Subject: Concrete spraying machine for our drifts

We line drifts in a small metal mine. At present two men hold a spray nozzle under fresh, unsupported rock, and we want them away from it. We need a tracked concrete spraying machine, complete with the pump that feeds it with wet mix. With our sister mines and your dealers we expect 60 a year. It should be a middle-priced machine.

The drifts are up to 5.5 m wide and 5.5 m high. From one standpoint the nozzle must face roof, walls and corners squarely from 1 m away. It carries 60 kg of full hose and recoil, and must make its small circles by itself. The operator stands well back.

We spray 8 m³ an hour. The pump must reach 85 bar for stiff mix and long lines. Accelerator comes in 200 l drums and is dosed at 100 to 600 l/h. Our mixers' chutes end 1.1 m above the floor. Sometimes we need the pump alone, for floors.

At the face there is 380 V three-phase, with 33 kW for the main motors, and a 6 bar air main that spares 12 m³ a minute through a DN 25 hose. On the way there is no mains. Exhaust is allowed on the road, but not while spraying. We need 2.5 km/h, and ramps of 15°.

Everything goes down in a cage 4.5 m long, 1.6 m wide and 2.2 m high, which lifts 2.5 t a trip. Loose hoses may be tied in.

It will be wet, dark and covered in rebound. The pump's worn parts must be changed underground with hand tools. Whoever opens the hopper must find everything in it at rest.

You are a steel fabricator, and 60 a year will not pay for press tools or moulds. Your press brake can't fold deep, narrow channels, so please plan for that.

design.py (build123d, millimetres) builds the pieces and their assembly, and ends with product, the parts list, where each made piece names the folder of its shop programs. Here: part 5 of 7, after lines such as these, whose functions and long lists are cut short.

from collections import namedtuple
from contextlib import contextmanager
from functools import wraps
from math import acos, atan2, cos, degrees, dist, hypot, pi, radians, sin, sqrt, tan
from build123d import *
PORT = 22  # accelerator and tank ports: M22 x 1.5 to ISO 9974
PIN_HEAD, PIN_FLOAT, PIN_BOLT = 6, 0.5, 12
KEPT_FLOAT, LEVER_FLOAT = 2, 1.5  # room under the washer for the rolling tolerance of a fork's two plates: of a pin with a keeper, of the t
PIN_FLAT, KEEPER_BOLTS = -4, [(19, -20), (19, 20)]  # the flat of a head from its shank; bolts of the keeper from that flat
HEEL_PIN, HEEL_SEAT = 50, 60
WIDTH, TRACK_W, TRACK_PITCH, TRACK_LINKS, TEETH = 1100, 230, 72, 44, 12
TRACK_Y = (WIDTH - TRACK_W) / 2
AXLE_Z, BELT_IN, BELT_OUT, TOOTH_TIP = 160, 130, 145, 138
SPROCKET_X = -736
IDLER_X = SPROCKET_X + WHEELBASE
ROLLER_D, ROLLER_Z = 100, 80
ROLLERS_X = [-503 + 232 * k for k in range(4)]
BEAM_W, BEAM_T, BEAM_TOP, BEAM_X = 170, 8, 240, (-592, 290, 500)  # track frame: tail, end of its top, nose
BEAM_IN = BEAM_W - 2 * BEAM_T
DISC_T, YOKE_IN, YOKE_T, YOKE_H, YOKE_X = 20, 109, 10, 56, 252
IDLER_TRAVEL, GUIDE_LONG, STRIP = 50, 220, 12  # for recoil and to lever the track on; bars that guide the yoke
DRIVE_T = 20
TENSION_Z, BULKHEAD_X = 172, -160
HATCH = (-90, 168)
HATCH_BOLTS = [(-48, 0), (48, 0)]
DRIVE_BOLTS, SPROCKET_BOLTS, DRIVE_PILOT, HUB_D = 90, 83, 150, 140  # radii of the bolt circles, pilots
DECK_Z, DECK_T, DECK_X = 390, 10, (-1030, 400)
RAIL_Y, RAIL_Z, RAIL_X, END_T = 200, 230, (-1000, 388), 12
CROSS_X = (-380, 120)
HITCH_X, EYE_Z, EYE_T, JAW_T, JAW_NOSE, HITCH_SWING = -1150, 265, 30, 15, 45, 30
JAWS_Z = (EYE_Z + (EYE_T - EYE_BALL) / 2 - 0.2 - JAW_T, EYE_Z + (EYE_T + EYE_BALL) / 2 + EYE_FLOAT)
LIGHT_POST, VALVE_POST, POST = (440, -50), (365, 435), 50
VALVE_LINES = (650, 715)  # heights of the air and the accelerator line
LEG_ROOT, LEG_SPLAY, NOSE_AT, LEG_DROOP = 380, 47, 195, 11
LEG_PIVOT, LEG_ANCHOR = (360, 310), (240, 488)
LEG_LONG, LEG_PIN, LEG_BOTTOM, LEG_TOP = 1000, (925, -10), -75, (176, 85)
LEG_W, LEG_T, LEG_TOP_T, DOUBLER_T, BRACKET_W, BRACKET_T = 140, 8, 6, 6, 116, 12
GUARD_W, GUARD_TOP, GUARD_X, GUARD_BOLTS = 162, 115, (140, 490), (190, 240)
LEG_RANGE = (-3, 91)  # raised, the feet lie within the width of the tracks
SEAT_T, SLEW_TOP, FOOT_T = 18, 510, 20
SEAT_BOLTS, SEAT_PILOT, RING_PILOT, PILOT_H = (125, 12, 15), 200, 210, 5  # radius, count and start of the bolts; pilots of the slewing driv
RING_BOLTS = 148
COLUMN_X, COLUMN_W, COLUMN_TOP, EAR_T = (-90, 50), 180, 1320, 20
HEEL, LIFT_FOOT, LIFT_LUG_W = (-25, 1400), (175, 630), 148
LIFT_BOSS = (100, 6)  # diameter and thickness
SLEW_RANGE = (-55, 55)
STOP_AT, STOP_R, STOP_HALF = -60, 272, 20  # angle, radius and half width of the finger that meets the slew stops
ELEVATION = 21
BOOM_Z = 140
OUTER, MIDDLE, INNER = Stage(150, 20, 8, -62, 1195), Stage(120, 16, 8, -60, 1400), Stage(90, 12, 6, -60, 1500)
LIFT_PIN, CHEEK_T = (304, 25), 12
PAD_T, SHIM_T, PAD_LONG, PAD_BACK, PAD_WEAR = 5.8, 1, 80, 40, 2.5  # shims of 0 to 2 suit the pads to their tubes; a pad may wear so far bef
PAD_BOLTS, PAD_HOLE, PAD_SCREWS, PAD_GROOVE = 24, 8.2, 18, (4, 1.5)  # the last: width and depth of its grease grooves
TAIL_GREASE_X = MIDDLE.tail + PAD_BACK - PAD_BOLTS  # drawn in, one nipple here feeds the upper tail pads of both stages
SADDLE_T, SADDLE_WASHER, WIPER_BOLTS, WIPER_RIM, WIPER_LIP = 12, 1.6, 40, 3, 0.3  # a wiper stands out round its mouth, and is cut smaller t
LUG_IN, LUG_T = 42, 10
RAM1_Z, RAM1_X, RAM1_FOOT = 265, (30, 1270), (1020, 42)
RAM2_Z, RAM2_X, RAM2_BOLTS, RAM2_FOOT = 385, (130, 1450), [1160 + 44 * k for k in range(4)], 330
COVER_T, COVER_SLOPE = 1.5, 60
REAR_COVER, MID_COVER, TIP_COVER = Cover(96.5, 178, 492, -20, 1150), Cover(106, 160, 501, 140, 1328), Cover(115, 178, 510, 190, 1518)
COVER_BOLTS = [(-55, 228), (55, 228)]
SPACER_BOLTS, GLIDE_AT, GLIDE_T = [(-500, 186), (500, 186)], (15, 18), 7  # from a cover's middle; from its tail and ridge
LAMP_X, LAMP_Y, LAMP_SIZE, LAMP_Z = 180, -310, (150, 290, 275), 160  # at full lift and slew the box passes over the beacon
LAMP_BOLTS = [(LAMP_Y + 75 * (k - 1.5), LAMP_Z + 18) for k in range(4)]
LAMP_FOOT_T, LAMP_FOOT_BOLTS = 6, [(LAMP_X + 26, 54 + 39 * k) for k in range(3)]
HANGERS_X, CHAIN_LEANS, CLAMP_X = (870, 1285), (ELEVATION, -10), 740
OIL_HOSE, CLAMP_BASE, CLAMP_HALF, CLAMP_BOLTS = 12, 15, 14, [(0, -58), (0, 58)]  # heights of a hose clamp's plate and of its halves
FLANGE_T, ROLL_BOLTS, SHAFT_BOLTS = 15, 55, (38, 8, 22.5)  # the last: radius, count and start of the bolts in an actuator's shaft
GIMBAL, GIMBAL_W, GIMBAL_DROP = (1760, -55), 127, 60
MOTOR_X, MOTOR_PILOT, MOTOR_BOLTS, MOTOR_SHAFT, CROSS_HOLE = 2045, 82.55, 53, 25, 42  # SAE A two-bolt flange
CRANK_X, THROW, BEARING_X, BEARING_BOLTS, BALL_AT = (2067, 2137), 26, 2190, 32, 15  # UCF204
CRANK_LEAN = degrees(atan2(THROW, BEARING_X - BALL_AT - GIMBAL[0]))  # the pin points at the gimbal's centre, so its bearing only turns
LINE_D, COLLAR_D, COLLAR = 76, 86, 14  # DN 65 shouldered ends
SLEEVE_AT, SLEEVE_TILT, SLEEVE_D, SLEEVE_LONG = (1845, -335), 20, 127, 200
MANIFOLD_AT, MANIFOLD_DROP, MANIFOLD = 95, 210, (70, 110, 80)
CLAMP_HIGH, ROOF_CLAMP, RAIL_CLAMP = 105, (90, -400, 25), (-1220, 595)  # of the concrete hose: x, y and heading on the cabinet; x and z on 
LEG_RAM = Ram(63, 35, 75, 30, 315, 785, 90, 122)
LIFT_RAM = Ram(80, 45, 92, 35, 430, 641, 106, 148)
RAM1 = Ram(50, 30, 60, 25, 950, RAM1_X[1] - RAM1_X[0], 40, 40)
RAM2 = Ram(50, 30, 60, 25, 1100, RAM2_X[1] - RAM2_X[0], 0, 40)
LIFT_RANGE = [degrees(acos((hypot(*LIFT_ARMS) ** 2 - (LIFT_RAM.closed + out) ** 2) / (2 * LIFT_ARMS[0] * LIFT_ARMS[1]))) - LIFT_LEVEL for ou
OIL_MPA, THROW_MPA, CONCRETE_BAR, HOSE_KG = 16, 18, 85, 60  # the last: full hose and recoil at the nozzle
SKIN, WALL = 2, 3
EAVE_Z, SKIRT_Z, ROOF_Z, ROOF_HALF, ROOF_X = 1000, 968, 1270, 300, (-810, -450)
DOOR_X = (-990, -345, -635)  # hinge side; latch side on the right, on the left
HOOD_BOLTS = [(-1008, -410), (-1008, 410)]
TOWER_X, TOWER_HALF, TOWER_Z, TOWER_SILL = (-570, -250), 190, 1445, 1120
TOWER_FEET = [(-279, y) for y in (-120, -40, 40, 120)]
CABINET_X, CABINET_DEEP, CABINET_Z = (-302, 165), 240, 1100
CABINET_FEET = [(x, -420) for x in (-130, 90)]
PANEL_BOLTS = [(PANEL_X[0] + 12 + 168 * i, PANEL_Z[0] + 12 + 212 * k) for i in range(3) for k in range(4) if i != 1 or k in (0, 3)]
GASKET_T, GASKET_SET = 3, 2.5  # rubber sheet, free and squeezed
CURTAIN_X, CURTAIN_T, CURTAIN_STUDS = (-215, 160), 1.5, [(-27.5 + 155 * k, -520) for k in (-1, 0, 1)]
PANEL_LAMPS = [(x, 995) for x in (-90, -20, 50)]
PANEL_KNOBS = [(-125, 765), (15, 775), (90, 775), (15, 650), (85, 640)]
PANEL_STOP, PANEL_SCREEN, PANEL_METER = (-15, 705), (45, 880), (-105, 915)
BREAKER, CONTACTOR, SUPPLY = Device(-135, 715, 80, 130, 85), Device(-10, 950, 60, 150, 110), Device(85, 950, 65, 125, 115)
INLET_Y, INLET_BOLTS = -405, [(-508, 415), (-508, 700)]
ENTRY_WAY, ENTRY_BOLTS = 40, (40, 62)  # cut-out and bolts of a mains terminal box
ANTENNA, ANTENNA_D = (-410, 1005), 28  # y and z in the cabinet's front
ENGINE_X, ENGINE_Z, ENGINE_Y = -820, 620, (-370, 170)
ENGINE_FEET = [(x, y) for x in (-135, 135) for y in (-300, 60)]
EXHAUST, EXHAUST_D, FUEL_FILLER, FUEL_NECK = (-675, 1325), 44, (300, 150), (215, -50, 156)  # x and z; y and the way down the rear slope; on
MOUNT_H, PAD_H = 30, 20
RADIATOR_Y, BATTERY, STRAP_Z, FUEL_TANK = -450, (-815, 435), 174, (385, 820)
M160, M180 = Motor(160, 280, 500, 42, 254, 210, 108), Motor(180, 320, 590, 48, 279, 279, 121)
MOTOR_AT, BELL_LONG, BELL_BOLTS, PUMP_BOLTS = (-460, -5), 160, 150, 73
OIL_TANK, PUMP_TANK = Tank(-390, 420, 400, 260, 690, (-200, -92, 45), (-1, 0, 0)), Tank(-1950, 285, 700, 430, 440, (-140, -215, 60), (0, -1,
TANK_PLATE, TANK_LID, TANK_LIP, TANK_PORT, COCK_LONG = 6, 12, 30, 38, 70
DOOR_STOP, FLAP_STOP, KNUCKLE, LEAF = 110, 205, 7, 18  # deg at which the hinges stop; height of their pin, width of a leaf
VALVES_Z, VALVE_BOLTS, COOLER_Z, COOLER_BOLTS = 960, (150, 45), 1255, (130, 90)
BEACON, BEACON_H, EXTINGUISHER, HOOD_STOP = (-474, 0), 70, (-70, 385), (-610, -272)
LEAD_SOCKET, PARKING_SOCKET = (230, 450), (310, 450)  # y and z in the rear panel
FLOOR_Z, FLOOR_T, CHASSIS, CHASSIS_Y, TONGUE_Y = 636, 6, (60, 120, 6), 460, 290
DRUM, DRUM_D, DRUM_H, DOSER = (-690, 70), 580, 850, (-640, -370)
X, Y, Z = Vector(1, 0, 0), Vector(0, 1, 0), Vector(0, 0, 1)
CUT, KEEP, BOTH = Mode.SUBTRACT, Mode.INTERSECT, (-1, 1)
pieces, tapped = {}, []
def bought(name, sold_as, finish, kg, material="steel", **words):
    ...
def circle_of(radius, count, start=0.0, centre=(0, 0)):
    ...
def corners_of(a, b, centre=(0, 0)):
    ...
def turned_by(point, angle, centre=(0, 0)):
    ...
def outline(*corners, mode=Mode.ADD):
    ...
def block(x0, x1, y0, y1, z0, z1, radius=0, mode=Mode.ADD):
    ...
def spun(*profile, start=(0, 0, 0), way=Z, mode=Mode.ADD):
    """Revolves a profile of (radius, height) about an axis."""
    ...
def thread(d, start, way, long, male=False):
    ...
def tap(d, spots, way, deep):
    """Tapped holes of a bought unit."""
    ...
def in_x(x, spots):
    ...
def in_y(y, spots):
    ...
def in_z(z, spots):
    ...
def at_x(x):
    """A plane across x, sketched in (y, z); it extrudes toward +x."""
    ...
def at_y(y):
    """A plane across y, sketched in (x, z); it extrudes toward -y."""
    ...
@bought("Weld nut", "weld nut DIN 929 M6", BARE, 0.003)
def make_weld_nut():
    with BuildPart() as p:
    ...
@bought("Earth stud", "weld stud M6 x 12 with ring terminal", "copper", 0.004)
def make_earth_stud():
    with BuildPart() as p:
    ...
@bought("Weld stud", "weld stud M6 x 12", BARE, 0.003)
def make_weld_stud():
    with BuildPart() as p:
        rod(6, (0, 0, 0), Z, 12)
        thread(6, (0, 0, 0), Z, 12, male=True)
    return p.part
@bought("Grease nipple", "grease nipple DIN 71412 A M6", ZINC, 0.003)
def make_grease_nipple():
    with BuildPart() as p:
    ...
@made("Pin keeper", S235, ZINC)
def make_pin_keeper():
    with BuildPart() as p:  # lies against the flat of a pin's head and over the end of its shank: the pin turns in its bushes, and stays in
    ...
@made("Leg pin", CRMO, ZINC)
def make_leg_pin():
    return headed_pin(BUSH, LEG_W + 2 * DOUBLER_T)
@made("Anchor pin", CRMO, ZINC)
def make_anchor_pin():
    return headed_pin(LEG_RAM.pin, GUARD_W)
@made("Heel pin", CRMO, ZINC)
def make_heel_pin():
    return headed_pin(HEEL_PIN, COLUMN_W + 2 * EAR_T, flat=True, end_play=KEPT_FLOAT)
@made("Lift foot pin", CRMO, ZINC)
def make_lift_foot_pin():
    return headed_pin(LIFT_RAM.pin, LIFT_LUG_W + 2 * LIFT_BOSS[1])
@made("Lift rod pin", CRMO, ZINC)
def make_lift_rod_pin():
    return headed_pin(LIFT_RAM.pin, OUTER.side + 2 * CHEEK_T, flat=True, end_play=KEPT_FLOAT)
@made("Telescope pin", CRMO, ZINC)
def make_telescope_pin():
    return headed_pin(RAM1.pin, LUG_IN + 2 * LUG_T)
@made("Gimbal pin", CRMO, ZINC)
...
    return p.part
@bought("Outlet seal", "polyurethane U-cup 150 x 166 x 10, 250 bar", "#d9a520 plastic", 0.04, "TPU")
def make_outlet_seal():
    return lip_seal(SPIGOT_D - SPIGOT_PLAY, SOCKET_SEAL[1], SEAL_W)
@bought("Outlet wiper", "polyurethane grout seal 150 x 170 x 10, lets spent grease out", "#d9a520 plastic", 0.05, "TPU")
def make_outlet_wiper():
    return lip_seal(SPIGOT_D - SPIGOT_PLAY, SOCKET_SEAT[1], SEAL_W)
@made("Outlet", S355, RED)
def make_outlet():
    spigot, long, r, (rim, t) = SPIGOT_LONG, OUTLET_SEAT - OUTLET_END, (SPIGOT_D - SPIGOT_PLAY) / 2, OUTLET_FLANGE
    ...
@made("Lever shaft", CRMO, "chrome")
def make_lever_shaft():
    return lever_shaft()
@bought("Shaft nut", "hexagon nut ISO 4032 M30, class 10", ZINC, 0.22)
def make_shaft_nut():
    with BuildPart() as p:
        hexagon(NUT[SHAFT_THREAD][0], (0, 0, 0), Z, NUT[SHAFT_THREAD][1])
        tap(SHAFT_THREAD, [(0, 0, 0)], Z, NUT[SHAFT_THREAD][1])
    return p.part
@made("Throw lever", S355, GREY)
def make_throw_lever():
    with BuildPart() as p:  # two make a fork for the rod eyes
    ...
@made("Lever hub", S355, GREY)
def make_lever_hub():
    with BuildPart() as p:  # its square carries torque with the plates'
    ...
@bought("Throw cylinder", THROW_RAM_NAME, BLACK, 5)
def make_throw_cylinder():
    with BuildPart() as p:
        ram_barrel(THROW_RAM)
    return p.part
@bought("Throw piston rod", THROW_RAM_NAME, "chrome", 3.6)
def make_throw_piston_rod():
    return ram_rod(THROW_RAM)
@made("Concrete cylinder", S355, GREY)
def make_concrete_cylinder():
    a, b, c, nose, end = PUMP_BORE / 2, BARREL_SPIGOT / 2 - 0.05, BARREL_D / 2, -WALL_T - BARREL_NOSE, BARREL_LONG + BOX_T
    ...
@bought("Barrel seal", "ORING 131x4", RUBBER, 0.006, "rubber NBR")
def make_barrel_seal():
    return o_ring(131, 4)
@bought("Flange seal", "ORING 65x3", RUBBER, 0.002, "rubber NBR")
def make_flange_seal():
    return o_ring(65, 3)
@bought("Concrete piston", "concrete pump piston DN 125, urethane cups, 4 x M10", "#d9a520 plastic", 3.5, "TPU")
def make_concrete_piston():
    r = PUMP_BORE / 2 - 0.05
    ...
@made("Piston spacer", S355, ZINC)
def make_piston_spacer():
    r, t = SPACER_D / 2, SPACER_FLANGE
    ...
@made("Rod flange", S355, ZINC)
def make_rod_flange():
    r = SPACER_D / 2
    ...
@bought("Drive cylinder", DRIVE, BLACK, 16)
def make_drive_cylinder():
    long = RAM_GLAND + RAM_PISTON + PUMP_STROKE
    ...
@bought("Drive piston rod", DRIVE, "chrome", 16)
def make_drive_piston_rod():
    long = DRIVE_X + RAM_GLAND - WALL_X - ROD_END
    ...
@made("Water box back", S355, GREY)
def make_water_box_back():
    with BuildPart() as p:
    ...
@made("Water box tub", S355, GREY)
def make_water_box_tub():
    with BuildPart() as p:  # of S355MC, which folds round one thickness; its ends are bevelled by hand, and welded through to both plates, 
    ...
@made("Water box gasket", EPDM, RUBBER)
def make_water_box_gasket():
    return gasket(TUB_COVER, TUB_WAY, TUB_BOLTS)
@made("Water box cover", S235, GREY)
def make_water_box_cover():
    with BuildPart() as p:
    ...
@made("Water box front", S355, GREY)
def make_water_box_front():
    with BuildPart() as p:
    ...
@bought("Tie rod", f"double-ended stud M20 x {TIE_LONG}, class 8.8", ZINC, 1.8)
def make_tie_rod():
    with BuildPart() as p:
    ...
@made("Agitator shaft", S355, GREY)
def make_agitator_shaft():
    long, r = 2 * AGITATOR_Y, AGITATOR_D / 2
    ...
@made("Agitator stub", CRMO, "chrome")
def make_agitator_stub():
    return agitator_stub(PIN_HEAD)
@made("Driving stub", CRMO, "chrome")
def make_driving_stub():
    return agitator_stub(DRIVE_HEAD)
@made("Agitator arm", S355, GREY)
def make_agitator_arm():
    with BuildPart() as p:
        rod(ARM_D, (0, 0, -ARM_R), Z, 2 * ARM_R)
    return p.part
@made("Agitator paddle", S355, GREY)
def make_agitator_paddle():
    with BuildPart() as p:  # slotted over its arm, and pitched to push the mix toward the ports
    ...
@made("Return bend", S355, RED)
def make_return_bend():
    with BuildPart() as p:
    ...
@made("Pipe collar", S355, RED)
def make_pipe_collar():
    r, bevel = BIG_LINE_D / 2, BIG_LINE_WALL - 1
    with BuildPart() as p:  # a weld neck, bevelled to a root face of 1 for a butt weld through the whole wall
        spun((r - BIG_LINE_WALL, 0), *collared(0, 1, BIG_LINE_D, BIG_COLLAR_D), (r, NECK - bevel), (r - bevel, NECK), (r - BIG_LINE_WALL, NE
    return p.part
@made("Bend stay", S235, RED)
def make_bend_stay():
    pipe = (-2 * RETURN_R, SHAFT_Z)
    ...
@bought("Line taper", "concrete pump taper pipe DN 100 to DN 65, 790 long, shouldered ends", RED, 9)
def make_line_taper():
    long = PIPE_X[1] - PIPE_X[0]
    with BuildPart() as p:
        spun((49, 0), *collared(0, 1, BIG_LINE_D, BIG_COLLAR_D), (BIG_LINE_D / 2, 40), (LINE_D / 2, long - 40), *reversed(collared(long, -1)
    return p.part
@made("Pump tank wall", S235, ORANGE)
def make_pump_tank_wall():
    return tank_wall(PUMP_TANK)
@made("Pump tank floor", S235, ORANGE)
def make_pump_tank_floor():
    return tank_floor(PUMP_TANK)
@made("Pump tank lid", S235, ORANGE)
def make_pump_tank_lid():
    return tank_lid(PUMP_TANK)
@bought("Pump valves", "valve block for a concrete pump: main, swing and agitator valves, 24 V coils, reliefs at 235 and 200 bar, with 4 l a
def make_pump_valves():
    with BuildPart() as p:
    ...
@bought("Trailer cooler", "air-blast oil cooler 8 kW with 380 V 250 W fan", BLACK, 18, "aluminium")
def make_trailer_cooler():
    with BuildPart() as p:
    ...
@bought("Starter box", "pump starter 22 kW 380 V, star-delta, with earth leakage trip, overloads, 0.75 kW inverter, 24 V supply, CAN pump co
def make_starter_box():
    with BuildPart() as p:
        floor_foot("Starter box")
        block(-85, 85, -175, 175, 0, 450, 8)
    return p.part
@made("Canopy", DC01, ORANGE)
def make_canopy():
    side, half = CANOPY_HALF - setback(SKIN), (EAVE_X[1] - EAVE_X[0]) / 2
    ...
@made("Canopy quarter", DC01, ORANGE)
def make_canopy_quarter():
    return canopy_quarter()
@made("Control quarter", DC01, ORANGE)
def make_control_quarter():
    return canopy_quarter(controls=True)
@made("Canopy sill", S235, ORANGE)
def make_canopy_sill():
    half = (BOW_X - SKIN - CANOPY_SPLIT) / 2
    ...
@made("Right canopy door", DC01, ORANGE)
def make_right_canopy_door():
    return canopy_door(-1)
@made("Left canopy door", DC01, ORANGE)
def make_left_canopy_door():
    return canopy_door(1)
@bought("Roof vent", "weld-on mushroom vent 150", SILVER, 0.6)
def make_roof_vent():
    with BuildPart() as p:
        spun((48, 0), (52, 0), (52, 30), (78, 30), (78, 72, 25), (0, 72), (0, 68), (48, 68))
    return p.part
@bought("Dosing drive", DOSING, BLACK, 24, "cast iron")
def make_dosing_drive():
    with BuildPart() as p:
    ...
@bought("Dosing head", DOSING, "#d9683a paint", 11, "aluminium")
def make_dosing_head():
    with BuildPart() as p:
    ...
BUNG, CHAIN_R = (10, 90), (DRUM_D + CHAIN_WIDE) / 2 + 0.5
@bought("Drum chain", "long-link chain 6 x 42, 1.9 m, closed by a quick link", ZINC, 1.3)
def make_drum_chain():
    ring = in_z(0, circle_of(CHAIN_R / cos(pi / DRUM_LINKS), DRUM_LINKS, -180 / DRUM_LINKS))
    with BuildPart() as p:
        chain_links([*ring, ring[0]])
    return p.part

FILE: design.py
@bought("Drum", "tight-head drum 200 l for accelerator", "#2f4fb5 plastic", 9, "HDPE")
def make_drum():
    r, top = DRUM_D / 2, DRUM_H
    with BuildPart() as p:
        spun((0, 0), (r - 20, 0, 15), (r, 110, 200), (r, top - 130, 200), (r - 22, top - 28), (r - 6, top - 22), (r - 6, top), (r - 30, top), (r - 34, top - 20), (0, top - 20))
        spun((0, 4), (r - 25, 4), (r - 5, 110), (r - 5, top - 130), (r - 30, top - 32), (0, top - 32), mode=CUT)
        for z in (0.3 * top, 0.7 * top):  # seams of the mould
            spun((r - 1.5, z), (r + 1, z - 8), (r + 1, z + 8), mode=CUT)
        tap(PORT, [(*BUNG, top - 20)], -Z, 12)
    return p.part


@bought("Suction lance", "suction lance DN 15, 1000 long, with M22 bung adapter", "#30343c plastic", 0.5, "PVC")
def make_suction_lance():
    with BuildPart() as p:
        spun((7, -800), (10, -800), (10, -12), (PORT / 2, -12), (PORT / 2, 0), (20, 0), (20, 14), (12, 14), (12, 160), (16, 160), (16, 220), (7, 220))
        block(-4, 4, -48, -40, 14, 110)  # grip
        for z in (14, 102):
            block(-4, 4, -48, -10, z, z + 8)
        thread(PORT, (0, 0, 0), -Z, 12, male=True)
    return p.part


RADIO = "radio transmitter 433 MHz with three joysticks, screen, stop button and guard frame"

@bought("Transmitter", RADIO, "#34495c plastic", 1.8, "PC")
def make_transmitter():
    with BuildPart() as p:
        block(-150, 150, -100, 100, 0, 80, 18)
        for s in BOTH:
            with BuildSketch(at_y(0)):
                outline((s * 140, 10), (s * 165, 70), (s * 200, 130), (s * 200, 165, 10), (s * 172, 165, 10), (s * 172, 135), (s * 140, 85))
            extrude(amount=105, both=True)
            block(*sorted((s * 151, s * 210)), -80, 80, 82, 140, 12, CUT)
        block(-185, 185, 88, 105, 140, 160, 5)
    return p.part


@bought("Transmitter grip", RADIO, "#55504e plastic", 0.05, "TPU")
def make_transmitter_grip():
    with BuildPart() as p:
        block(-20, 20, -85, 85, 165, 178, 12)
    return p.part


@bought("Transmitter panel", RADIO, "#dedcd6 plastic", 0.3, "PC")
def make_transmitter_panel():
    with BuildPart() as p:
        block(-135, 135, -88, 85, 80, 83, 10)
        with BuildSketch(at_x(-60)):
            outline((15, 83), (85, 83), (85, 175), (72, 178))
        extrude(amount=120)
        with BuildSketch(Plane((0, 43.5, 130.5), X, (0, -95, 57))):  # screen
            RectangleRounded(96, 84, 4)
        extrude(amount=-2, mode=CUT)
    return p.part


@bought("Joystick", RADIO, "#3a3a3c plastic", 0.1, "PC")
def make_joystick():
    with BuildPart() as p:
        block(-27, 27, -27, 27, 0, 6, 6)
        spun((0, 6), (25, 6), (23, 16), (18, 18), (17, 27), (12, 29), (9, 45), (14, 50), (14, 72, 8), (0, 72))
    return p.part


@bought("Transmitter knob", RADIO, "#3a3a3c plastic", 0.01, "PC")
def make_transmitter_knob():
    with BuildPart() as p:
        spun((0, 0), (11, 0), (11, 8), (7, 10), (7, 26, 3), (0, 26))
    return p.part


# ======== Assembly: each copy with its place, its body, its joins and its way in
# Every bolt, nut and shoulder screw goes in with threadlocker, every port with sealant.
places, bodies, joins, order = {}, {"frame": []}, [], []
joints, loops, couples, stops, drives = [], [], [], [], []
now = {"body": "frame", "frame": Location(), "steps": order}


@contextmanager
def fitting(body=None, frame=Location()):
    """What is put inside belongs to this body, and is placed in this frame."""
    before = dict(now)
    now.update(body=body or now["body"], frame=now["frame"] * frame)
    yield
    now.update(before)


@contextmanager
def bench(name, *moves):
    """What is put inside is built aside, and then comes in as one."""
    before, steps = now["steps"], []
    now["steps"] = steps
    yield
    now["steps"] = before
    before += [{"group": name, "steps": steps}, {"put": ["@" + name], **way_in(moves)}]


def at(point=(0, 0, 0), z=Z, x=None):
    return Plane(Vector(point), x or (X if abs(Vector(z).normalized().X) < 0.9 else Y), z).location


def spot(*point):
    return (now["frame"] * Pos(*point)).position


def heading(way):
    return spot(way) - spot(0, 0, 0)


def way_in(moves):
    """moves lead from a copy's place outward."""
    if len(moves) > 1:
        return {"path": [heading(m) for m in moves]}
    return {"from": heading(moves[0].normalized()), "travel": moves[0].length} if moves else {}


def place(piece, where=Location(), body=None, **joined):
    places.setdefault(piece, []).append(now["frame"] * where)
    copy = f"{piece}-{len(places[piece])}"
    bodies.setdefault(body or now["body"], []).append(copy)
    joins.extend([copy, other, kind] for kind, others in joined.items() for other in ([others] if isinstance(others, str) else others))
    return copy


def step(copies, *moves, **words):
    now["steps"].append({"put": list(copies), **way_in(moves), **words})


def put(piece, where=Location(), *moves, **joined):
    step([copy := place(piece, where, **joined)], *moves)
    return copy


def bolts(d, long, spots, way, then=None):
    """Hexagon bolts whose heads bear at the spots and look the given way; then gives each its further way out."""
    copies = [place(f"Bolt M{d}x{long}", at(s, way)) for s in spots]
    if then:
        for copy, s in zip(copies, spots):
            step([copy], way * (long + 5), *then(Vector(s)))
    else:
        step(copies, way * (long + 5))


def nuts(d, spots, way, out=20):
    step([place(f"Nut M{d}", at(s, way)) for s in spots], way * out)


def weld_nuts(spots, way, host):
    step([place("Weld nut", at(s, way), weld=host) for s in spots], way * 10)


def earth_stud(name, way, host):
    put("Earth stud", at(EARTH_STUDS[name], way), way * 20, weld=host)
    put("Nut M6", at(EARTH_STUDS[name] + way * 2, way), way * 20)


def pin(piece, middle, way, grip, washer="Pin washer", keeper=None, then=None, end_play=PIN_FLOAT):
    """A headed pin, held at its far end by a washer and a bolt. keeper: from the axis to the flat of its head. then: as for bolts."""
    head, end = Vector(middle) + way * grip / 2, Vector(middle) - way * (grip / 2 + end_play)
    put(piece, at(head, way, keeper), way * (grip + 10))
    put(washer, at(end, -way), way * -20)
    bolts(PIN_BOLT, 25, [end - way * PIN_HEAD], -way, then)
    if keeper:
        with fitting(frame=at(head + keeper, way, keeper)):
            put("Pin keeper", Location(), Z * 20)
            bolts(8, 16, in_z(PIN_HEAD, KEEPER_BOLTS), Z)


def bushes(piece, host, middle, way, long, nipple):
    """Two bushes, and the grease nipple that lies so far from the axis between them."""
    for s in BOTH:
        put(piece, at(Vector(middle) + way * s * long / 2, way * s), way * s * 60, press=host)
    put("Grease nipple", at(Vector(middle) + nipple, nipple.normalized()), nipple.normalized() * 12)


def hinge(name, on, moves, point, way, limits=None, kind="hinge", **words):
    joints.append({"name": name, "type": kind, "on": on, "moves": moves, "at": spot(point), "axis": heading(way), **({"range": limits} if limits else {}), **words})


def hang_door(name, piece, where, kinds, hinges, latch_at, out, along, post, sill):
    """A door that runs the way along from its hinges, which are welded to the post, to its latch, whose catch is on the sill."""
    on, door = now["body"], put(piece, where, out * 50, body=name)
    for point in hinges:
        leaves = place(f"{kinds[0]} leaf", at(point, out, along), weld=post), place(f"{kinds[0]} wing", at(point, out, along), name, weld=door)
        step(leaves, out * 30)
    lock = place(f"{kinds[1]} latch", at(latch_at, out, along), name, weld=door), place(f"{kinds[1]} catch", at(latch_at, out, along), weld=sill)
    step(lock, out * 40)
    wide = DOOR_STOP if kinds[0] == "Door" else FLAP_STOP  # a flap rests open past its centre
    hinge(name, on, name, Vector(hinges[0]) + out * KNUCKLE, along.cross(out), [0, wide], holds_by=lock)
    stops.extend(({"joint": name, "at": 0, "between": lock}, {"joint": name, "at": wide, "between": leaves}))


def hang_hatch(name, roof):
    hinges = [(x, HATCH_SIZE[1] / 2 + 1, 0) for x in (-80, 80)]
    hang_door(name, "Roof hatch", Pos(0, 0, -SKIN), ("Door", "Lid"), hinges, (0, 49 - HATCH_SIZE[1] / 2, 0), Z, -Y, roof, roof)


def drive(joint, fixed, moving, rated, speed, **words):
    """rated at the working pressure, peak at the relief valve's. Only the tracks have brakes: elsewhere a valve or the worm holds."""
    drives.append({"joint": joint, "by": [fixed, moving], "rated": round(rated), "peak": round(rated * 1.125), "speed": speed, "brake": True, **words})


def push(ram, mpa=OIL_MPA):
    return pi / 4 * ram.bore ** 2 * mpa


def aimed(base, tip, way):
    """The frame of a cylinder between two pins that lie along way."""
    line = (Vector(tip) - Vector(base)).normalized()
    return at(base, line.cross(way), line)


def linkage(name, piece, ram, base, tip, way, on, pushes, *moves, **words):
    """A cylinder between two bodies; it swings on its base pin."""
    frame, long = aimed(base, tip, way), (Vector(tip) - Vector(base)).length
    pair = place(f"{piece} cylinder", frame, f"{name} barrel"), place(f"{piece} piston rod", frame * Pos(long, 0, 0), f"{name} rod")
    step(pair, *moves, **words)
    hinge(f"{name} barrel", on, f"{name} barrel", base, way, [-100, 100])
    hinge(f"{name} stroke", f"{name} barrel", f"{name} rod", tip, (Vector(tip) - Vector(base)).normalized(), [ram.closed - long, ram.closed + ram.stroke - long], "slide")
    loops.append({"between": [f"{name} rod", pushes], "at": spot(tip), "axis": heading(way)})
    return pair


def coupling(point, way, split, piece="Coupling half", collar=COLLAR_D, ends=(), then=()):
    halves = [put(piece, at(point, way, split.cross(way) * s), split * s * 80, *then, clamp=ends) for s in BOTH]
    for s in BOTH:
        bolts(10, 30, [Vector(point) + split.cross(way) * s * coupling_ears(collar) + split * s * 16], split * s)
    return halves


def panel_device(piece, point, way, thick):
    put(piece, at(point, way), way * 60)
    put("Panel nut", at(Vector(point) - way * thick, -way), way * -55)


NAMES = {-1: "right", 1: "left"}
UP = Z * 1500
VALVE_STAND, VALVE_ELBOWS = Pos(*VALVE_POST, 0) * Rot(0, 0, 45), (Z.rotate(Axis.X, 45), Z)
ROOF_GUIDE = Pos(*ROOF_CLAMP[:2], CABINET_Z) * Rot(0, 0, ROOF_CLAMP[2])
RAIL_GUIDE = at((RAIL_CLAMP[0], -CHASSIS_Y - CHASSIS[0] / 2, RAIL_CLAMP[1]), -Y)


def leg_plane(s):
    return Pos(LEG_ROOT, 0, 0) * Rot(0, 0, s * LEG_SPLAY)


def weld_chassis():
    deck = put("Deck")
    rails = [put("Frame rail", Pos(0, s * RAIL_Y, (RAIL_Z + DECK_Z - DECK_T) / 2), Z * -300, weld=deck) for s in BOTH]
    rear, front = (put("End plate", Pos(x, 0, 0), Z * -300, weld=[deck, *rails]) for x in (RAIL_X[0] - END_T, RAIL_X[1]))
    nose = put("Nose plate", Location(), Z * -300, weld=[deck, front])
    put("Nose floor", Location(), Z * -100, weld=[nose, front])
    beams = [put("Cross beam", Pos(x, 0, RAIL_Z - 25), Z * -300, weld=rails) for x in CROSS_X]
    for z in JAWS_Z:
        put("Hitch jaw", Pos(HITCH_X, 0, z), X * -100, weld=rear)
    put("Slew seat", Pos(0, 0, DECK_Z), UP, weld=deck)
    for s, end in zip(BOTH, SLEW_RANGE):
        stop = put("Slew stop", Rot(0, 0, STOP_AT + end) * Pos(STOP_R, s * STOP_HALF, DECK_Z) * Rot(0, 0, s * 90), UP, weld=deck)
        stops.append({"joint": "slew", "at": end, "between": ["Column foot-1", stop]})
    earth_stud("deck", Z, deck)
    for x, y in motor_feet(M160):
        put("Motor pad", Pos(MOTOR_AT[0] + x, MOTOR_AT[1] + y, DECK_Z), UP, weld=deck)
    for s in BOTH:
        with fitting(frame=Pos(0, s * TRACK_Y, 0)), bench(f"{NAMES[s]} track frame", Y * s * 300):
            top = put("Track top")
            sides = {k: put("Track side", Pos(0, k * (BEAM_W - BEAM_T) / 2, 0), Y * k * 50, weld=[top, *beams * (k != s)]) for k in BOTH}
            for x in (BULKHEAD_X, BEAM_X[0] + 6):
                put("Track bulkhead", Pos(x, 0, 0), Z * -200, weld=[top, *sides.values()])
            for k, j in corners_of(1, 1):
                x = BEAM_X[2] - 10 - GUIDE_LONG
                put("Idler guide", Pos(x, k * (BEAM_IN / 2 - 12.5), AXLE_Z + j * (YOKE_H / 2 + 5.5)), X * 250, weld=sides[k])
                put("Idler strip", Pos(x, k * (BEAM_IN - STRIP) / 2, AXLE_Z + j * (YOKE_H + 1 - STRIP) / 2), X * 250, weld=sides[k])
            plate = put("Drive plate", Pos(SPROCKET_X, -s * (BEAM_W + DRIVE_T) / 2, AXLE_Z), Y * -s * 50, weld=sides[-s])
            put("Drive rib", at((SPROCKET_X, -s * (BEAM_W / 2 + DRIVE_T), AXLE_Z), Z * -s), Y * -s * 50, weld=plate)
        with fitting(frame=leg_plane(s)):
            brackets = [put("Leg bracket", Pos(0, k * (BRACKET_W - BRACKET_T) / 2, 0), X * 400, weld=[nose, deck]) for k in BOTH]
            put("Leg sleeve", at((LEG_PIVOT[0], -BRACKET_W / 2, LEG_PIVOT[1]), Y, -Z), Y * -s * 130, weld=brackets)
    stem = put("Light post", Pos(*LIGHT_POST, DECK_Z), UP, weld=deck)
    put("Light shelf", Pos(*LIGHT_POST, DECK_Z + 380), UP, weld=stem)
    with fitting(frame=VALVE_STAND):
        stem = put("Valve post", Pos(0, 0, DECK_Z), UP, weld=deck)
        for z, piece in zip(VALVE_LINES, ("Air nipple", "Line nipple")):
            put(piece, at((0, 0, z), X), X * 200, weld=stem)


def fit_track(s):
    side, out = NAMES[s], Y * s
    with fitting(frame=Pos(0, s * TRACK_Y, 0)):
        with bench(f"{side} tensioner", X * 700):
            put("Idler yoke")
            put("Track tensioner", at((BULKHEAD_X + END_T, 0, TENSION_Z), X), X * -50)
            bolts(12, 30, [(YOKE_X + YOKE_T, 0, TENSION_Z)], X)
            hub = at((IDLER_X, 0, AXLE_Z), Y)
            step([place("Idler axle", hub), idler := place("Idler disc", hub, f"{side} idler")], X * 300)
            for k in BOTH:
                bolts(12, 30, [(IDLER_X, k * (YOKE_IN / 2 + YOKE_T), AXLE_Z)], Y * k)
        bolts(12, 30, [(BULKHEAD_X, 0, TENSION_Z)], -X)
        hinge(f"{side} idler", "frame", f"{side} idler", (IDLER_X, 0, AXLE_Z), Y)
        wheels = {f"{side} idler": idler}
        for k, x in enumerate(ROLLERS_X, 1):
            name, hub = f"{side} roller {k}", at((x, 0, ROLLER_Z), Y)
            wheels[name] = place("Track roller", hub, name)
            step([place("Roller axle", hub), wheels[name]], Z * -150)
            for j in BOTH:
                bolts(12, 25, [(x, j * BEAM_W / 2, ROLLER_Z)], Y * j)
            hinge(name, "frame", name, (x, 0, ROLLER_Z), Y)
        put("Grease hatch", at((HATCH[0], s * BEAM_W / 2, HATCH[1]), out), out * 30)
        bolts(8, 12, [(HATCH[0] + x, s * (BEAM_W / 2 + WALL), HATCH[1]) for x, _ in HATCH_BOLTS], out)
        with fitting(frame=at((SPROCKET_X, -s * BEAM_W / 2, AXLE_Z), out)):
            motor, hub = place("Travel motor"), place("Travel hub", body=f"{side} sprocket")
            step([motor, hub], Z * 300)
            bolts(10, 35, in_z(-DRIVE_T, circle_of(DRIVE_BOLTS, 6, 30)), -Z, lambda bolt: (Z * -80 if bolt.X > 1 else X * -150, Y * s * 400))
            with fitting(f"{side} sprocket"):
                sprocket = put("Sprocket", Pos(0, 0, BEAM_W / 2), Z * 150)
                bolts(10, 35, in_z((BEAM_W + DISC_T) / 2, circle_of(SPROCKET_BOLTS, 6)), Z)
        step([track := place("Rubber track")], in_place="wound")  # the endless track is levered on with its tensioner slack
        hinge(f"{side} track", "frame", f"{side} sprocket", (SPROCKET_X, 0, AXLE_Z), Y)
        drive(f"{side} track", motor, hub, 1100, 345)
        couples.extend({"follows": name, "drive": f"{side} track", "between": [sprocket, wheel], "belt": track} for name, wheel in wheels.items())


LEG_FOOT_PIN = turned_by(LEG_PIN, -LEG_DROOP, LEG_PIVOT)


def fit_leg(s):
    name, (pivot, anchor, foot) = f"{NAMES[s]} leg", in_y(0, (LEG_PIVOT, LEG_ANCHOR, LEG_FOOT_PIN))
    with fitting(frame=leg_plane(s)):
        bushes("Bush", f"Leg sleeve-{(s + 3) // 2}", pivot, Y, BRACKET_W, Z * -30)
        barrel, ram = linkage(name, "Leg", LEG_RAM, anchor, foot, Y, "frame", name, UP)
        with fitting(name, Pos(pivot) * Rot(0, LEG_DROOP, 0)):
            with bench(name, (Vector(foot) - Vector(anchor)).rotate(Axis.Y, -LEG_DROOP)):
                bottom = put("Leg bottom")
                sides = [put("Leg side", Pos(0, k * (LEG_W - LEG_T) / 2, 0), Y * k * 50, weld=bottom) for k in BOTH]
                top = Pos(LEG_LONG, 0, LEG_TOP[1]) * Rot(0, LEG_SLOPE, 0) * Pos(0, 0, -LEG_TOP_T / 2)
                half = put("Leg top", top * Rot(180, 0, 0), Z * 100, weld=sides[0])
                put("Leg top", top, Z * 100, weld=[sides[1], half])
                put("Leg foot", Location(), X * 350, weld=[*sides, bottom])
                for k, plate in zip(BOTH, sides):
                    put("Leg doubler", Pos(0, k * (LEG_W + DOUBLER_T) / 2, 0), Y * k * 50, weld=plate)
                    put("Leg boss", Pos(LEG_PIN[0], k * (LEG_W + DOUBLER_T) / 2, LEG_PIN[1]), Y * k * 50, weld=plate)
            pin("Leg pin", (0, 0, 0), Y * -s, LEG_W + 2 * DOUBLER_T)
        with fitting(f"{name} barrel", aimed(anchor, foot, Y)):
            with bench(f"{name} guard", Z * 300):
                top = put("Guard top")
                for k in BOTH:
                    put("Guard side", Pos(0, k * (GUARD_W - WALL) / 2, 0), Y * k * 50, weld=top)
            bolts(8, 16, [(x, 0, GUARD_TOP) for x in GUARD_BOLTS], Z)
        pin("Anchor pin", anchor, Y * s, GUARD_W)
        with fitting(name):
            pin("Leg pin", foot, Y * s, LEG_W + 2 * DOUBLER_T)
        hinge(name, "frame", name, pivot, -Y, LEG_RANGE)
        drive(name, barrel, ram, push(LEG_RAM) * 0.12, 15)  # on its shortest lever


def fit_motor(piece, motor, clutch, pump):
    """Motor, coupling, bell housing and pump, on four pads."""
    name, face = f"{piece.lower()} shaft", at((0, 0, motor.height), Y)
    with bench(piece.lower(), UP):
        step([place(piece), shaft := place(f"{piece} shaft", face, name)])
        with fitting(frame=face):
            hubs = put(clutch, Location(), Z * 80, body=name, press=shaft)
            hinge(name, now["body"], name, (0, 0, 0), Z)
            put("Bell housing", Location(), Z * 180)
            bolts(16, 55, in_z(18, circle_of(BELL_BOLTS, 4, 45)), Z)
            for x, y in circle_of(BELL_BOLTS, 4, 45):
                put("Nut M16", at((x, y, -18), -Z), Z * -22, X * x)
            step([place(pump, Pos(0, 0, BELL_LONG)), place(f"{pump} shaft", at(Z * BELL_LONG, -Z, -X), name, press=hubs)], Z * 70)
            bolts(12, 30, [(s * PUMP_BOLTS, 0, BELL_LONG + 14) for s in BOTH], Z)
    bolts(12, 35, in_z(18, motor_feet(motor)), Z, lambda bolt: (X * bolt.X / 3, UP))


def fit_tank(name, tank, z, bolt):
    with fitting(frame=Pos(tank.x, tank.y, z)), bench(name.lower(), UP):
        floor = put(f"{name} floor")
        first = put(f"{name} wall", Location(), UP, weld=floor)
        second = put(f"{name} wall", Rot(0, 0, 180), UP, weld=[floor, first])
        put(f"{name} lid", Location(), Z * 100, weld=[first, second])
        put("Tank filler", Pos(*FILLER, tank.high), Z * 40)
        put("Leak-oil union", Pos(*LEAK_PORT, tank.high), Z * (DROP_PIPE + 20))
        port, way = Vector(tank.port), Vector(tank.way)
        hosts = (first, second) if way.Y else (second, first)
        put("Suction cock", at(port, way), way * 30, weld=hosts[0])
        put("Drain plug", at(port.rotate(Axis.Z, 180), -way), way * -30, weld=hosts[1])
        put("Return filter", Pos(*FILTER, tank.high), Z * 250)
        bolts(8, 25, [(FILTER[0] + s * FILTER_BOLTS, FILTER[1], tank.high + 10) for s in BOTH], Z)
    bolts(10, bolt, in_z(z + TANK_PLATE, tank_feet(tank)), Z)


def fit_power_pack():
    step([place("Engine mount", Pos(ENGINE_X + x, y, DECK_Z)) for x, y in ENGINE_FEET], Z * 40)
    with fitting(frame=Pos(ENGINE_X, 0, DECK_Z + MOUNT_H)):
        put("Diesel engine", Location(), UP)
        bolts(10, 20, in_z(8, ENGINE_FEET), Z)
        put("Engine pump", at((0, ENGINE_Y[1], CRANK_Z), Y), Y * 60)
        bolts(10, 30, [(s * MOTOR_BOLTS, ENGINE_Y[1] + 14, CRANK_Z) for s in BOTH], Y)
    put("Radiator", Pos(ENGINE_X, RADIATOR_Y, DECK_Z), UP)
    bolts(8, 12, in_z(DECK_Z + 4, RADIATOR_FEET), Z)
    battery = put("Battery", Pos(*BATTERY, DECK_Z), UP)
    put("Battery strap", Pos(*BATTERY, DECK_Z), UP)
    bolts(8, 12, in_z(DECK_Z + WALL, STRAP_FEET), Z)
    with fitting(frame=Pos(*MOTOR_AT, DECK_Z + PAD_H)):
        fit_motor("Electric motor", M160, "Motor coupling", "Motor pump")
    fit_tank("Oil tank", OIL_TANK, DECK_Z, 20)
    with bench("tower", Z * 25, X * 400, UP):
        tower, wall = put("Tower"), TOWER_X[1] - TOWER_T
        foot = put("Tower foot", Location(), X * -60, weld=tower)
        weld_nuts(in_z(TOWER_Z - TOWER_T, BEACON_BOLTS), -Z, tower)
        for s in BOTH:
            put("Tower side", Pos(0, s * (TOWER_HALF - WALL / 2), 0), Y * s * 50, weld=tower)
            put("Tower rib", Pos(0, s * (TOWER_HALF - 10), 0), X * -60, weld=[tower, foot])
        step([place("Hose grommet", at(way, X)) for way in in_x(wall, TOWER_WAYS)], X * 20)
        put("Oil cooler", at((wall, 0, COOLER_Z), -X, Z), Z * -280, X * -450)
        bolts(8, 16, in_x(TOWER_X[1], corners_of(*COOLER_BOLTS, (0, COOLER_Z))), X)
        put("Valve bank", at((wall, 0, VALVES_Z), -X, Z), X * -400)
        bolts(8, 16, in_x(TOWER_X[1], corners_of(*VALVE_BOLTS, (0, VALVES_Z))), X)
        put("Beacon", Pos(*BEACON, TOWER_Z), Z * 50)
        bolts(6, 16, in_z(TOWER_Z + 4, BEACON_BOLTS), Z)
    bolts(10, 20, in_z(DECK_Z - DECK_T, TOWER_FEET), -Z)


def fit_cabinet():
    entry_bolts = corners_of(*ENTRY_BOLTS, (INLET_Y, INLET_Z))
    with bench("cabinet", UP):
        back = put("Cabinet back")
        weld_nuts(in_y(CABINET_BACK, [spot for device in DEVICES for spot in device_bolts(device)]), Y, back)
        earth_stud("cabinet", -Y, back)
        with bench("cabinet shell", Y * -300):
            shell = put("Cabinet shell", weld=back)
            weld_nuts(in_y(WALL - WIDTH / 2, PANEL_BOLTS), Y, shell)
            weld_nuts(in_x(CABINET_X[1] - WALL, INLET_BOLTS + entry_bolts), -X, shell)
        step([place(piece, at(way, -Y)) for piece, way in zip(("Lead grommet", "Signal grommet"), in_y(CABINET_BACK, CABINET_WAYS))], Y * 20)
        step([place("Weld stud", Pos(point), weld=back) for point in in_z(CABINET_Z, CURTAIN_STUDS)], Z * 20)
        put("Line clamp", ROOF_GUIDE, Z * 50, weld=back)
    bolts(8, 12, in_z(DECK_Z + WALL, CABINET_FEET), Z, lambda _: (Z * 100, Y * -400))
    wall, face = CABINET_BACK - WALL, PANEL_Y - WALL
    for piece, device in zip(("Main breaker", "Contactor", "Power supply", "Safety relay", "Radio receiver", "Controller", "Fuse block"), DEVICES):
        put(piece, at((device.x, wall, device.z), -Y), Y * -300)
        bolts(6, 12, in_y(wall - 4, device_bolts(device)), -Y)
    put("Mains inlet", at((CABINET_X[1], INLET_Y, INLET_Z), X), X * 100)
    bolts(6, 16, in_x(CABINET_X[1] + ENTRY_FOOT, entry_bolts), X)
    panel_device("Antenna", (CABINET_X[1], *ANTENNA), X, WALL)
    with bench("inlet cover", X * 200):
        put("Inlet cover top")
        put("Inlet cover", Location(), Z * -50, weld="Inlet cover top-1")
    bolts(6, 12, in_x(CABINET_X[1] + WALL, INLET_BOLTS), X)
    put("Panel gasket", at((PANEL_MID[0], -WIDTH / 2, PANEL_MID[1]), -Y), Y * -30, glue=shell)
    with bench("control panel", Y * -100):
        earth_stud("panel", Y, put("Control panel"))
        for piece, spots in (("Signal lamp", PANEL_LAMPS), ("Selector switch", PANEL_KNOBS), ("Stop button", [PANEL_STOP]), ("Display", [PANEL_SCREEN]), ("Voltmeter", [PANEL_METER]),
                             ("Breaker handle", [BREAKER[:2]])):
            for point in in_y(face, spots):
                panel_device(piece, point, -Y, WALL)
    bolts(6, 16, in_y(face, PANEL_BOLTS), -Y)
    put("Panel curtain", Location(), Z * 15, Y * -300)
    put("Curtain strip", Location(), Z * 20)
    nuts(6, in_z(CABINET_Z + CURTAIN_T + WALL, CURTAIN_STUDS), Z)


def fit_hood():
    with bench("hood", UP):
        rear = put("Rear panel")
        roof = put("Hood roof", Location(), Z * 100, weld=rear)
        put("Hood cowl", Location(), Z * 100, weld=roof)
        put("Grab handle", Pos(-745, -275, ROOF_Z), Z * 50, weld=roof)
        with fitting(frame=on_rear_slope(*FUEL_FILLER).location):
            put("Fuel filler", Location(), Z * 60, weld=roof)
        with fitting(frame=on_slope(*ROOF_HATCH).location):
            hang_hatch("roof hatch", roof)
        weld_nuts(in_z(DECK_Z + WALL, HOOD_BOLTS), Z, rear)
        for s, (x, y), nose in zip(BOTH, DOOR_POSTS, DOOR_X[1:]):
            stile = put("Door post", Pos(x, y, 0) * Rot(0, 0, 90 + 90 * s), Z * -80, weld=roof)
            hinges, lock = [(DOOR_X[0], s * WIDTH / 2, z) for z in (500, 870)], (nose - 48, s * (WIDTH / 2 - BAND_DEEP), sum(BAND_Z) / 2)
            hang_door(f"{NAMES[s]} door", f"{NAMES[s].title()} door", Location(), ("Door", "Door"), hinges, lock, Y * s, X, rear, stile)
        put("Fuel tank", Pos(DECK_X[0] + WALL, *FUEL_TANK), X * 10, Y * -400, X * 500)
        bolts(8, 16, in_x(DECK_X[0], FUEL_BOLTS), -X)
        panel_device("Stop button", (*HOOD_STOP, ROOF_Z), Z, SKIN)
        for socket, point in (("Lead socket", LEAD_SOCKET), ("Parking socket", PARKING_SOCKET)):
            panel_device(socket, (DECK_X[0], *point), -X, WALL)
        put("Bridging plug", at((DECK_X[0], *PARKING_SOCKET), -X), X * -30)
    bolts(6, 25, in_z(DECK_Z - DECK_T, HOOD_BOLTS), -Z)
    bolts(6, 16, in_z(DECK_Z - DECK_T, DOOR_POSTS), -Z)
    put("Tail pipe", at((EXHAUST[0], 45, EXHAUST[1]), Y), Y * 300, clamp="Diesel engine-1")
    put("Fire extinguisher", Pos(*EXTINGUISHER, DECK_Z), UP)
    bolts(8, 12, in_z(DECK_Z + 4, BOTTLE_FEET), Z)
    shelf = (LIGHT_POST[0], LIGHT_POST[1] + 65, DECK_Z + 380)
    put("Front light", at(Vector(shelf) + Z * 6, -Z), Z * 50)
    bolts(8, 16, [shelf], -Z)
    with fitting(frame=VALVE_STAND):
        for z, lever, valve in zip(VALVE_LINES, (-Z, Y), ("Air valve", "Hand valve")):
            for s in BOTH:
                put(valve, at((s * 84, 0, z), X * s, lever), X * s * 40)
        for z, way, elbow, union in zip(VALVE_LINES, VALVE_ELBOWS, ("Air elbow", "Hose elbow"), ("Air union", "Hose nipple")):
            put(elbow, at((160, 0, z), X, way), X * 30)
            put(union, at((-160, 0, z), -X), X * -30)  # the lower one takes the mine's air line


def fit_column():
    with fitting(frame=Pos(0, 0, DECK_Z + SEAT_T)):
        pair = place("Slew housing"), place("Slew ring", body="column")
        step(pair, UP)
    bolts(16, 50, in_z(DECK_Z - DECK_T, circle_of(*SEAT_BOLTS)), -Z, lambda bolt: (X * -bolt.X * 0.85, Z * -400))
    with fitting("column"):
        with bench("column", UP):
            foot, middle = put("Column foot"), sum(COLUMN_X) / 2
            tube = put("Column", Pos(middle, 0, SLEW_TOP + FOOT_T), Z * 100, weld=foot)
            put("Column cap", Pos(middle, 0, COLUMN_TOP), Z * 50, weld=tube)
            for s in BOTH:
                put("Column ear", Pos(HEEL[0], s * (COLUMN_W + EAR_T) / 2, HEEL[1]), Y * s * 50, weld=tube)
                lug = put("Lift lug", Pos(0, s * (LIFT_LUG_W - EAR_T) / 2, 0), X * 250, weld=[foot, tube])
                put("Lift boss", at((LIFT_FOOT[0], s * LIFT_LUG_W / 2, LIFT_FOOT[1]), Y * s), Y * s * 30, weld=lug)
        bolts(16, 45, in_z(SLEW_TOP + FOOT_T, circle_of(RING_BOLTS, 8)), Z, lambda bolt: (Vector(bolt.X, bolt.Y) * 0.3, UP))
    hinge("slew", "frame", "column", (0, 0, SLEW_TOP), Z, SLEW_RANGE)
    drive("slew", *pair, 4000, 8)


BOOM = Pos(HEEL[0], 0, HEEL[1]) * Rot(0, -ELEVATION, 0)
AXIS = Z * BOOM_Z

pieces["Pad screw"], pieces["Saddle washer"] = {"bought": "ISO10642 M5x10"}, {"bought": "ISO7089 M8"}


def tail_pads(size, stage):
    for way in SIDES:
        with fitting(frame=at(AXIS + X * (stage.tail + PAD_BACK) + way * stage.side / 2, way)):
            put(f"{size} shim", Location(), Z * 20)
            put(f"{size} pad", Pos(0, 0, SHIM_T), Z * 20)
            step([place("Pad screw", Pos(0, s * PAD_SCREWS, SHIM_T + PAD_T - PAD_WEAR)) for s in BOTH], Z * 20)


def mouth_wiper(name, stage):
    """It is slid onto the next stage before that has its tail pads."""
    for piece, x in ((f"{name} wiper frame", GASKET_SET), (f"{name} wiper", GASKET_SET - GASKET_T)):
        put(piece, Pos(AXIS + X * (stage.mouth + x)), X * -(stage.mouth + 100), body=f"{name.lower()} boom")


def mouth_pads(size, stage, body):
    """They ride in on the next stage."""
    for way in SIDES:
        for piece, deep in ((f"{size} pad", SHIM_T), (f"{size} shim", 0)):
            put(piece, at(AXIS + mouth_spots(stage, way, -stage.wall - deep)[1], -way), way * 60, body=body)


def close_mouth(stage):
    """The bolts' tips stand in the holes of the pads; the upper one carries least, and has neither saddle nor nipple."""
    bolts(8, 12, [AXIS + point for point in mouth_spots(stage, Z)[::2]], Z)
    for way in (Y, -Y, -Z):
        step([place("Saddle washer", at(AXIS + point, way)) for point in mouth_spots(stage, way, SADDLE_T)[::2]], way * 10)
        bolts(8, 25, [AXIS + point for point in mouth_spots(stage, way, SADDLE_T + SADDLE_WASHER)[::2]], way)
        put("Grease nipple", at(AXIS + mouth_spots(stage, way)[1], way), way * 25)
    for k, way in enumerate(SIDES):
        step([place("Bolt M4x16", at(AXIS + point, X)) for point in in_x(stage.mouth + GASKET_SET + WALL, wiper_bolts(stage)[2 * k:2 * k + 2])], X * 17, way * 250)


HOSE_CLAMPS = {"outer boom": Vector(CLAMP_X, 0, BOOM_Z - OUTER.side / 2), "inner boom": Vector(INNER.mouth + FLANGE_T / 2, 0, BOOM_Z - 75)}


def hose_clamp(body):
    """Two tiers of two halves under their plate."""
    with fitting(body, Pos(HOSE_CLAMPS[body] - Z * CLAMP_BASE)):
        for k in range(4):
            put("Hose clamp half", at(Z * -CLAMP_HALF * (1 + k // 2 * 2), Z * (-1) ** k), Z * -50)
        bolts(8, 70, in_z(-4 * CLAMP_HALF, CLAMP_BOLTS), -Z)


def chain_frame(k):
    """x runs down the chain from its eye."""
    down = -Z.rotate(Axis.Y, CHAIN_LEANS[k])
    return at(Vector(HANGERS_X[k], 0, BOOM_Z - (OUTER, MIDDLE)[k].side / 2 - 34) + down * 10.4, down.cross(Y), down)


def spacers_at(y):
    return [(x + (REAR_COVER.tail + REAR_COVER.nose) / 2, y, z) for x, z in SPACER_BOLTS]


def fit_boom():
    base, tip = in_y(0, (LIFT_FOOT, turned_by(LIFT_PIN, ELEVATION, HEEL)))
    pair = linkage("lift", "Lift", LIFT_RAM, base, tip, Y, "column", "outer boom", UP)
    drive("lift", *pair, push(LIFT_RAM) * 0.2, 6)
    stops.extend({"joint": "lift", "at": end - ELEVATION, "between": pair} for end in LIFT_RANGE)
    with fitting("column"):
        pin("Lift foot pin", base, -Y, LIFT_LUG_W + 2 * LIFT_BOSS[1])
    with fitting("outer boom", BOOM):
        with bench("outer boom", Z * 300):
            tube = put("Outer boom", Pos(AXIS))
            put("Outer saddle", Pos(AXIS), Z * -150, weld=tube)
            put("Grease nipple", Pos(TAIL_GREASE_X, 0, BOOM_Z + OUTER.side / 2), Z * 12)
            cheeks = [put("Heel cheek", Pos(0, s * (OUTER.side + CHEEK_T) / 2, 0), Y * s * 50, weld=tube) for s in BOTH]
            heel = put("Heel sleeve", at(Y * -HEEL_LONG / 2, Y, -X), Y * 200, weld=cheeks)
            put("Heel web", Pos(478, 0, 62) * Rot(0, -45, 0) * Pos(0, 0, 8) * Pos(-6, 0, 0), Vector(100, 0, -100), weld=cheeks)
            for s in BOTH:
                put("Tail lug", Pos(RAM1_X[0], s * (LUG_IN + LUG_T) / 2, 0), Z * 100, weld=tube)
                step([place("Cover spacer", at(point, Y * s), weld=tube) for point in spacers_at(s * OUTER.side / 2)], Y * s * 30)
            put("Tail bracket", Pos(REAR_COVER.tail + WALL, 0, 0), Z * 100, weld=tube)
            eyes = [put("Hose eye", Pos(HANGERS_X[0], 0, BOOM_Z - OUTER.side / 2), Z * -50, weld=tube)]
            put("Hose clamp plate", Pos(HOSE_CLAMPS["outer boom"]), Z * -50, weld=tube)
            bushes("Heel bush", heel, (0, 0, 0), Y, HEEL_LONG, X * -42)
        with fitting("column"):
            pin("Heel pin", (0, 0, 0), -Y, COLUMN_W + 2 * EAR_T, "Heel washer", Z.rotate(Axis.Y, ELEVATION) * -(HEEL_PIN / 2 + PIN_FLAT), end_play=KEPT_FLOAT)
        hinge("lift", "column", "outer boom", (0, 0, 0), -Y, [limit - ELEVATION for limit in LIFT_RANGE])
    with fitting("outer boom"):
        pin("Lift rod pin", tip, -Y, OUTER.side + 2 * CHEEK_T, keeper=Z.rotate(Axis.Y, -ELEVATION) * (LIFT_RAM.pin / 2 + PIN_FLAT), end_play=KEPT_FLOAT)
    with fitting("middle boom", BOOM):
        with bench("middle boom", X * 1400):
            tube = put("Middle boom", Pos(AXIS))
            put("Middle saddle", Pos(AXIS), Z * -150, weld=tube)
            lugs = [put("Middle lug", Pos(0, s * (LUG_IN + LUG_T) / 2, 0), Z * 200, weld=tube) for s in BOTH]
            put("Middle bracket", Pos(MID_COVER.nose - WALL - 8, 0, 0), Z * 200, weld=[tube, *lugs])
            eyes.append(put("Hose eye", Pos(HANGERS_X[1], 0, BOOM_Z - MIDDLE.side / 2), Z * -50, weld=tube))
            mouth_wiper("Outer", OUTER)
            tail_pads("Wide", MIDDLE)
            mouth_pads("Wide", OUTER, "outer boom")
        with fitting("outer boom"):
            close_mouth(OUTER)
        with fitting("inner boom"), bench("inner boom", X * 1600):
            tube = put("Inner boom", Pos(AXIS))
            plate = put("Tip flange", Location(), X * 50, weld=tube)
            for s in BOTH:
                put("Tip lug", Pos(0, s * (LUG_IN + LUG_T) / 2, 0), Z * 250, weld=[tube, plate])
            put("Hose clamp plate", Pos(HOSE_CLAMPS["inner boom"]), Z * -50, weld=plate)
            for s in BOTH:
                put("Cover stay", Pos(NOSE_SCREWS[0][0], s * 73, 0) * Rot(0, 0, 90 - 90 * s), Y * s * 50, weld=plate)
            mouth_wiper("Middle", MIDDLE)
            tail_pads("Narrow", INNER)
            mouth_pads("Narrow", MIDDLE, "middle boom")
        close_mouth(MIDDLE)
    with fitting(frame=BOOM):
        grip = LUG_IN + 2 * LUG_T
        for name, piece, ram, (x0, x1), z, on, moves in (("first stage", "First", RAM1, RAM1_X, RAM1_Z, "outer boom", "middle boom"), ("second stage", "Second", RAM2, RAM2_X, RAM2_Z, "middle boom", "inner boom")):
            pair = place(f"{piece} cylinder", Pos(x0, 0, z), on), place(f"{piece} piston rod", Pos(x1, 0, z), moves)
            step(pair, Z * 300)
            with fitting(on):
                if ram.base_eye:
                    pin("Telescope pin", (x0, 0, z), -Y, grip)
                    bolts(6, 16, [(RAM1_FOOT[0], s * RAM1_FOOT[1], BOOM_Z + OUTER.side / 2 + 9) for s in BOTH], Z)
                else:
                    for s in BOTH:
                        bolts(12, 25, [(x, s * grip / 2, RAM2_FOOT) for x in RAM2_BOLTS], Y * s)
            with fitting(moves):
                pin("Telescope pin", (x1, 0, z), -Y, grip)
            hinge(name, on, moves, AXIS, X, [0, ram.stroke], "slide")
            stops.extend({"joint": name, "at": end, "between": pair} for end in (0, ram.stroke))
            drive(name, *pair, push(ram), 100)
        for name, body, cover, way in (("Rear cover", "outer boom", REAR_COVER, -X), ("Middle cover", "middle boom", MID_COVER, X), ("Tip cover", "inner boom", TIP_COVER, X)):
            with fitting(body):
                with bench(name.lower(), Z * 400):
                    x = cover.nose - WALL if way.X > 0 else cover.tail
                    welded = [put(f"{name} end", Pos(x, 0, 0))]
                    for s in BOTH:
                        welded.append(put("Right tip cover" if (cover, s) == (TIP_COVER, -1) else name, Pos((cover.tail + cover.nose) / 2, 0, 0) * Rot(0, 0, 90 - 90 * s), Y * s * 100, weld=welded))
                    if cover is not REAR_COVER:
                        glide = Vector(cover.tail + GLIDE_AT[0], GLIDE_AT[1], cover.top)
                        put("Cover glide", at(glide - Z * COVER_T, -Z), Z * -30)
                        bolts(6, 8, [glide], Z)
                    for s in BOTH * (cover is TIP_COVER):
                        step([place("Cover glide", at(point, Y * -s)) for point in in_y(s * (cover.half - COVER_T), SIDE_GLIDES)], Y * -s * 30)
                        bolts(6, 8, in_y(s * cover.half, SIDE_GLIDES), Y * s)
                bolts(8, 12, in_x(x + WALL * (way.X > 0), COVER_BOLTS), way)
                for s in BOTH * (cover is REAR_COVER):
                    bolts(6, 12, spacers_at(s * cover.half), Y * s)
                for s in BOTH * (cover is TIP_COVER):
                    bolts(6, 12, in_y(s * cover.half, NOSE_SCREWS), Y * s)
        for body in HOSE_CLAMPS:
            hose_clamp(body)
        for k, body in enumerate(("outer boom", "middle boom")):
            step([place("Hose chain", chain_frame(k), body, linked=eyes[k])], in_place="opened")  # by a quick link, which is drawn like the others
        with fitting("outer boom"):
            with bench("lamp arm", Y * -100):
                put("Lamp arm", Location(), Y * -50, weld=put("Lamp foot"))
            bolts(8, 16, in_y(-OUTER.side / 2 - CHEEK_T - LAMP_FOOT_T, LAMP_FOOT_BOLTS), -Y)
            with bench("lamp", X * -100, Y * -300):
                weld_nuts(in_x(LAMP_X - WALL, LAMP_BOLTS), -X, put("Lamp box"))
                top = Vector(LAMP_X - 70, LAMP_Y, LAMP_Z + LAMP_SIZE[2])
                put("Boom light", Pos(top - Z * WALL), X * -200)
                bolts(8, 16, [top], Z)
            bolts(6, 16, in_x(LAMP_X + 6, LAMP_BOLTS), X)


SLEEVE = Pos(SLEEVE_AT[0], 0, SLEEVE_AT[1]) * Rot(0, -SLEEVE_TILT, 0)
RING_ELBOW = -X.rotate(Axis.Y, 30)
MANIFOLD_INLETS = Vector(-MANIFOLD[0], 0, 0), Vector(-MANIFOLD[0] / 2 - 30, 0, -MANIFOLD[2] / 2 - 34)  # of air and of accelerator
GIMBAL_AT, BALL = Vector(GIMBAL[0], 0, GIMBAL[1]), Vector(BEARING_X - BALL_AT, 0, GIMBAL[1] + THROW)
AIMED = Pos(BALL) * Rot(0, -CRANK_LEAN, 0) * Pos(-BALL)  # of the crank pin, its bearing and the plate under that
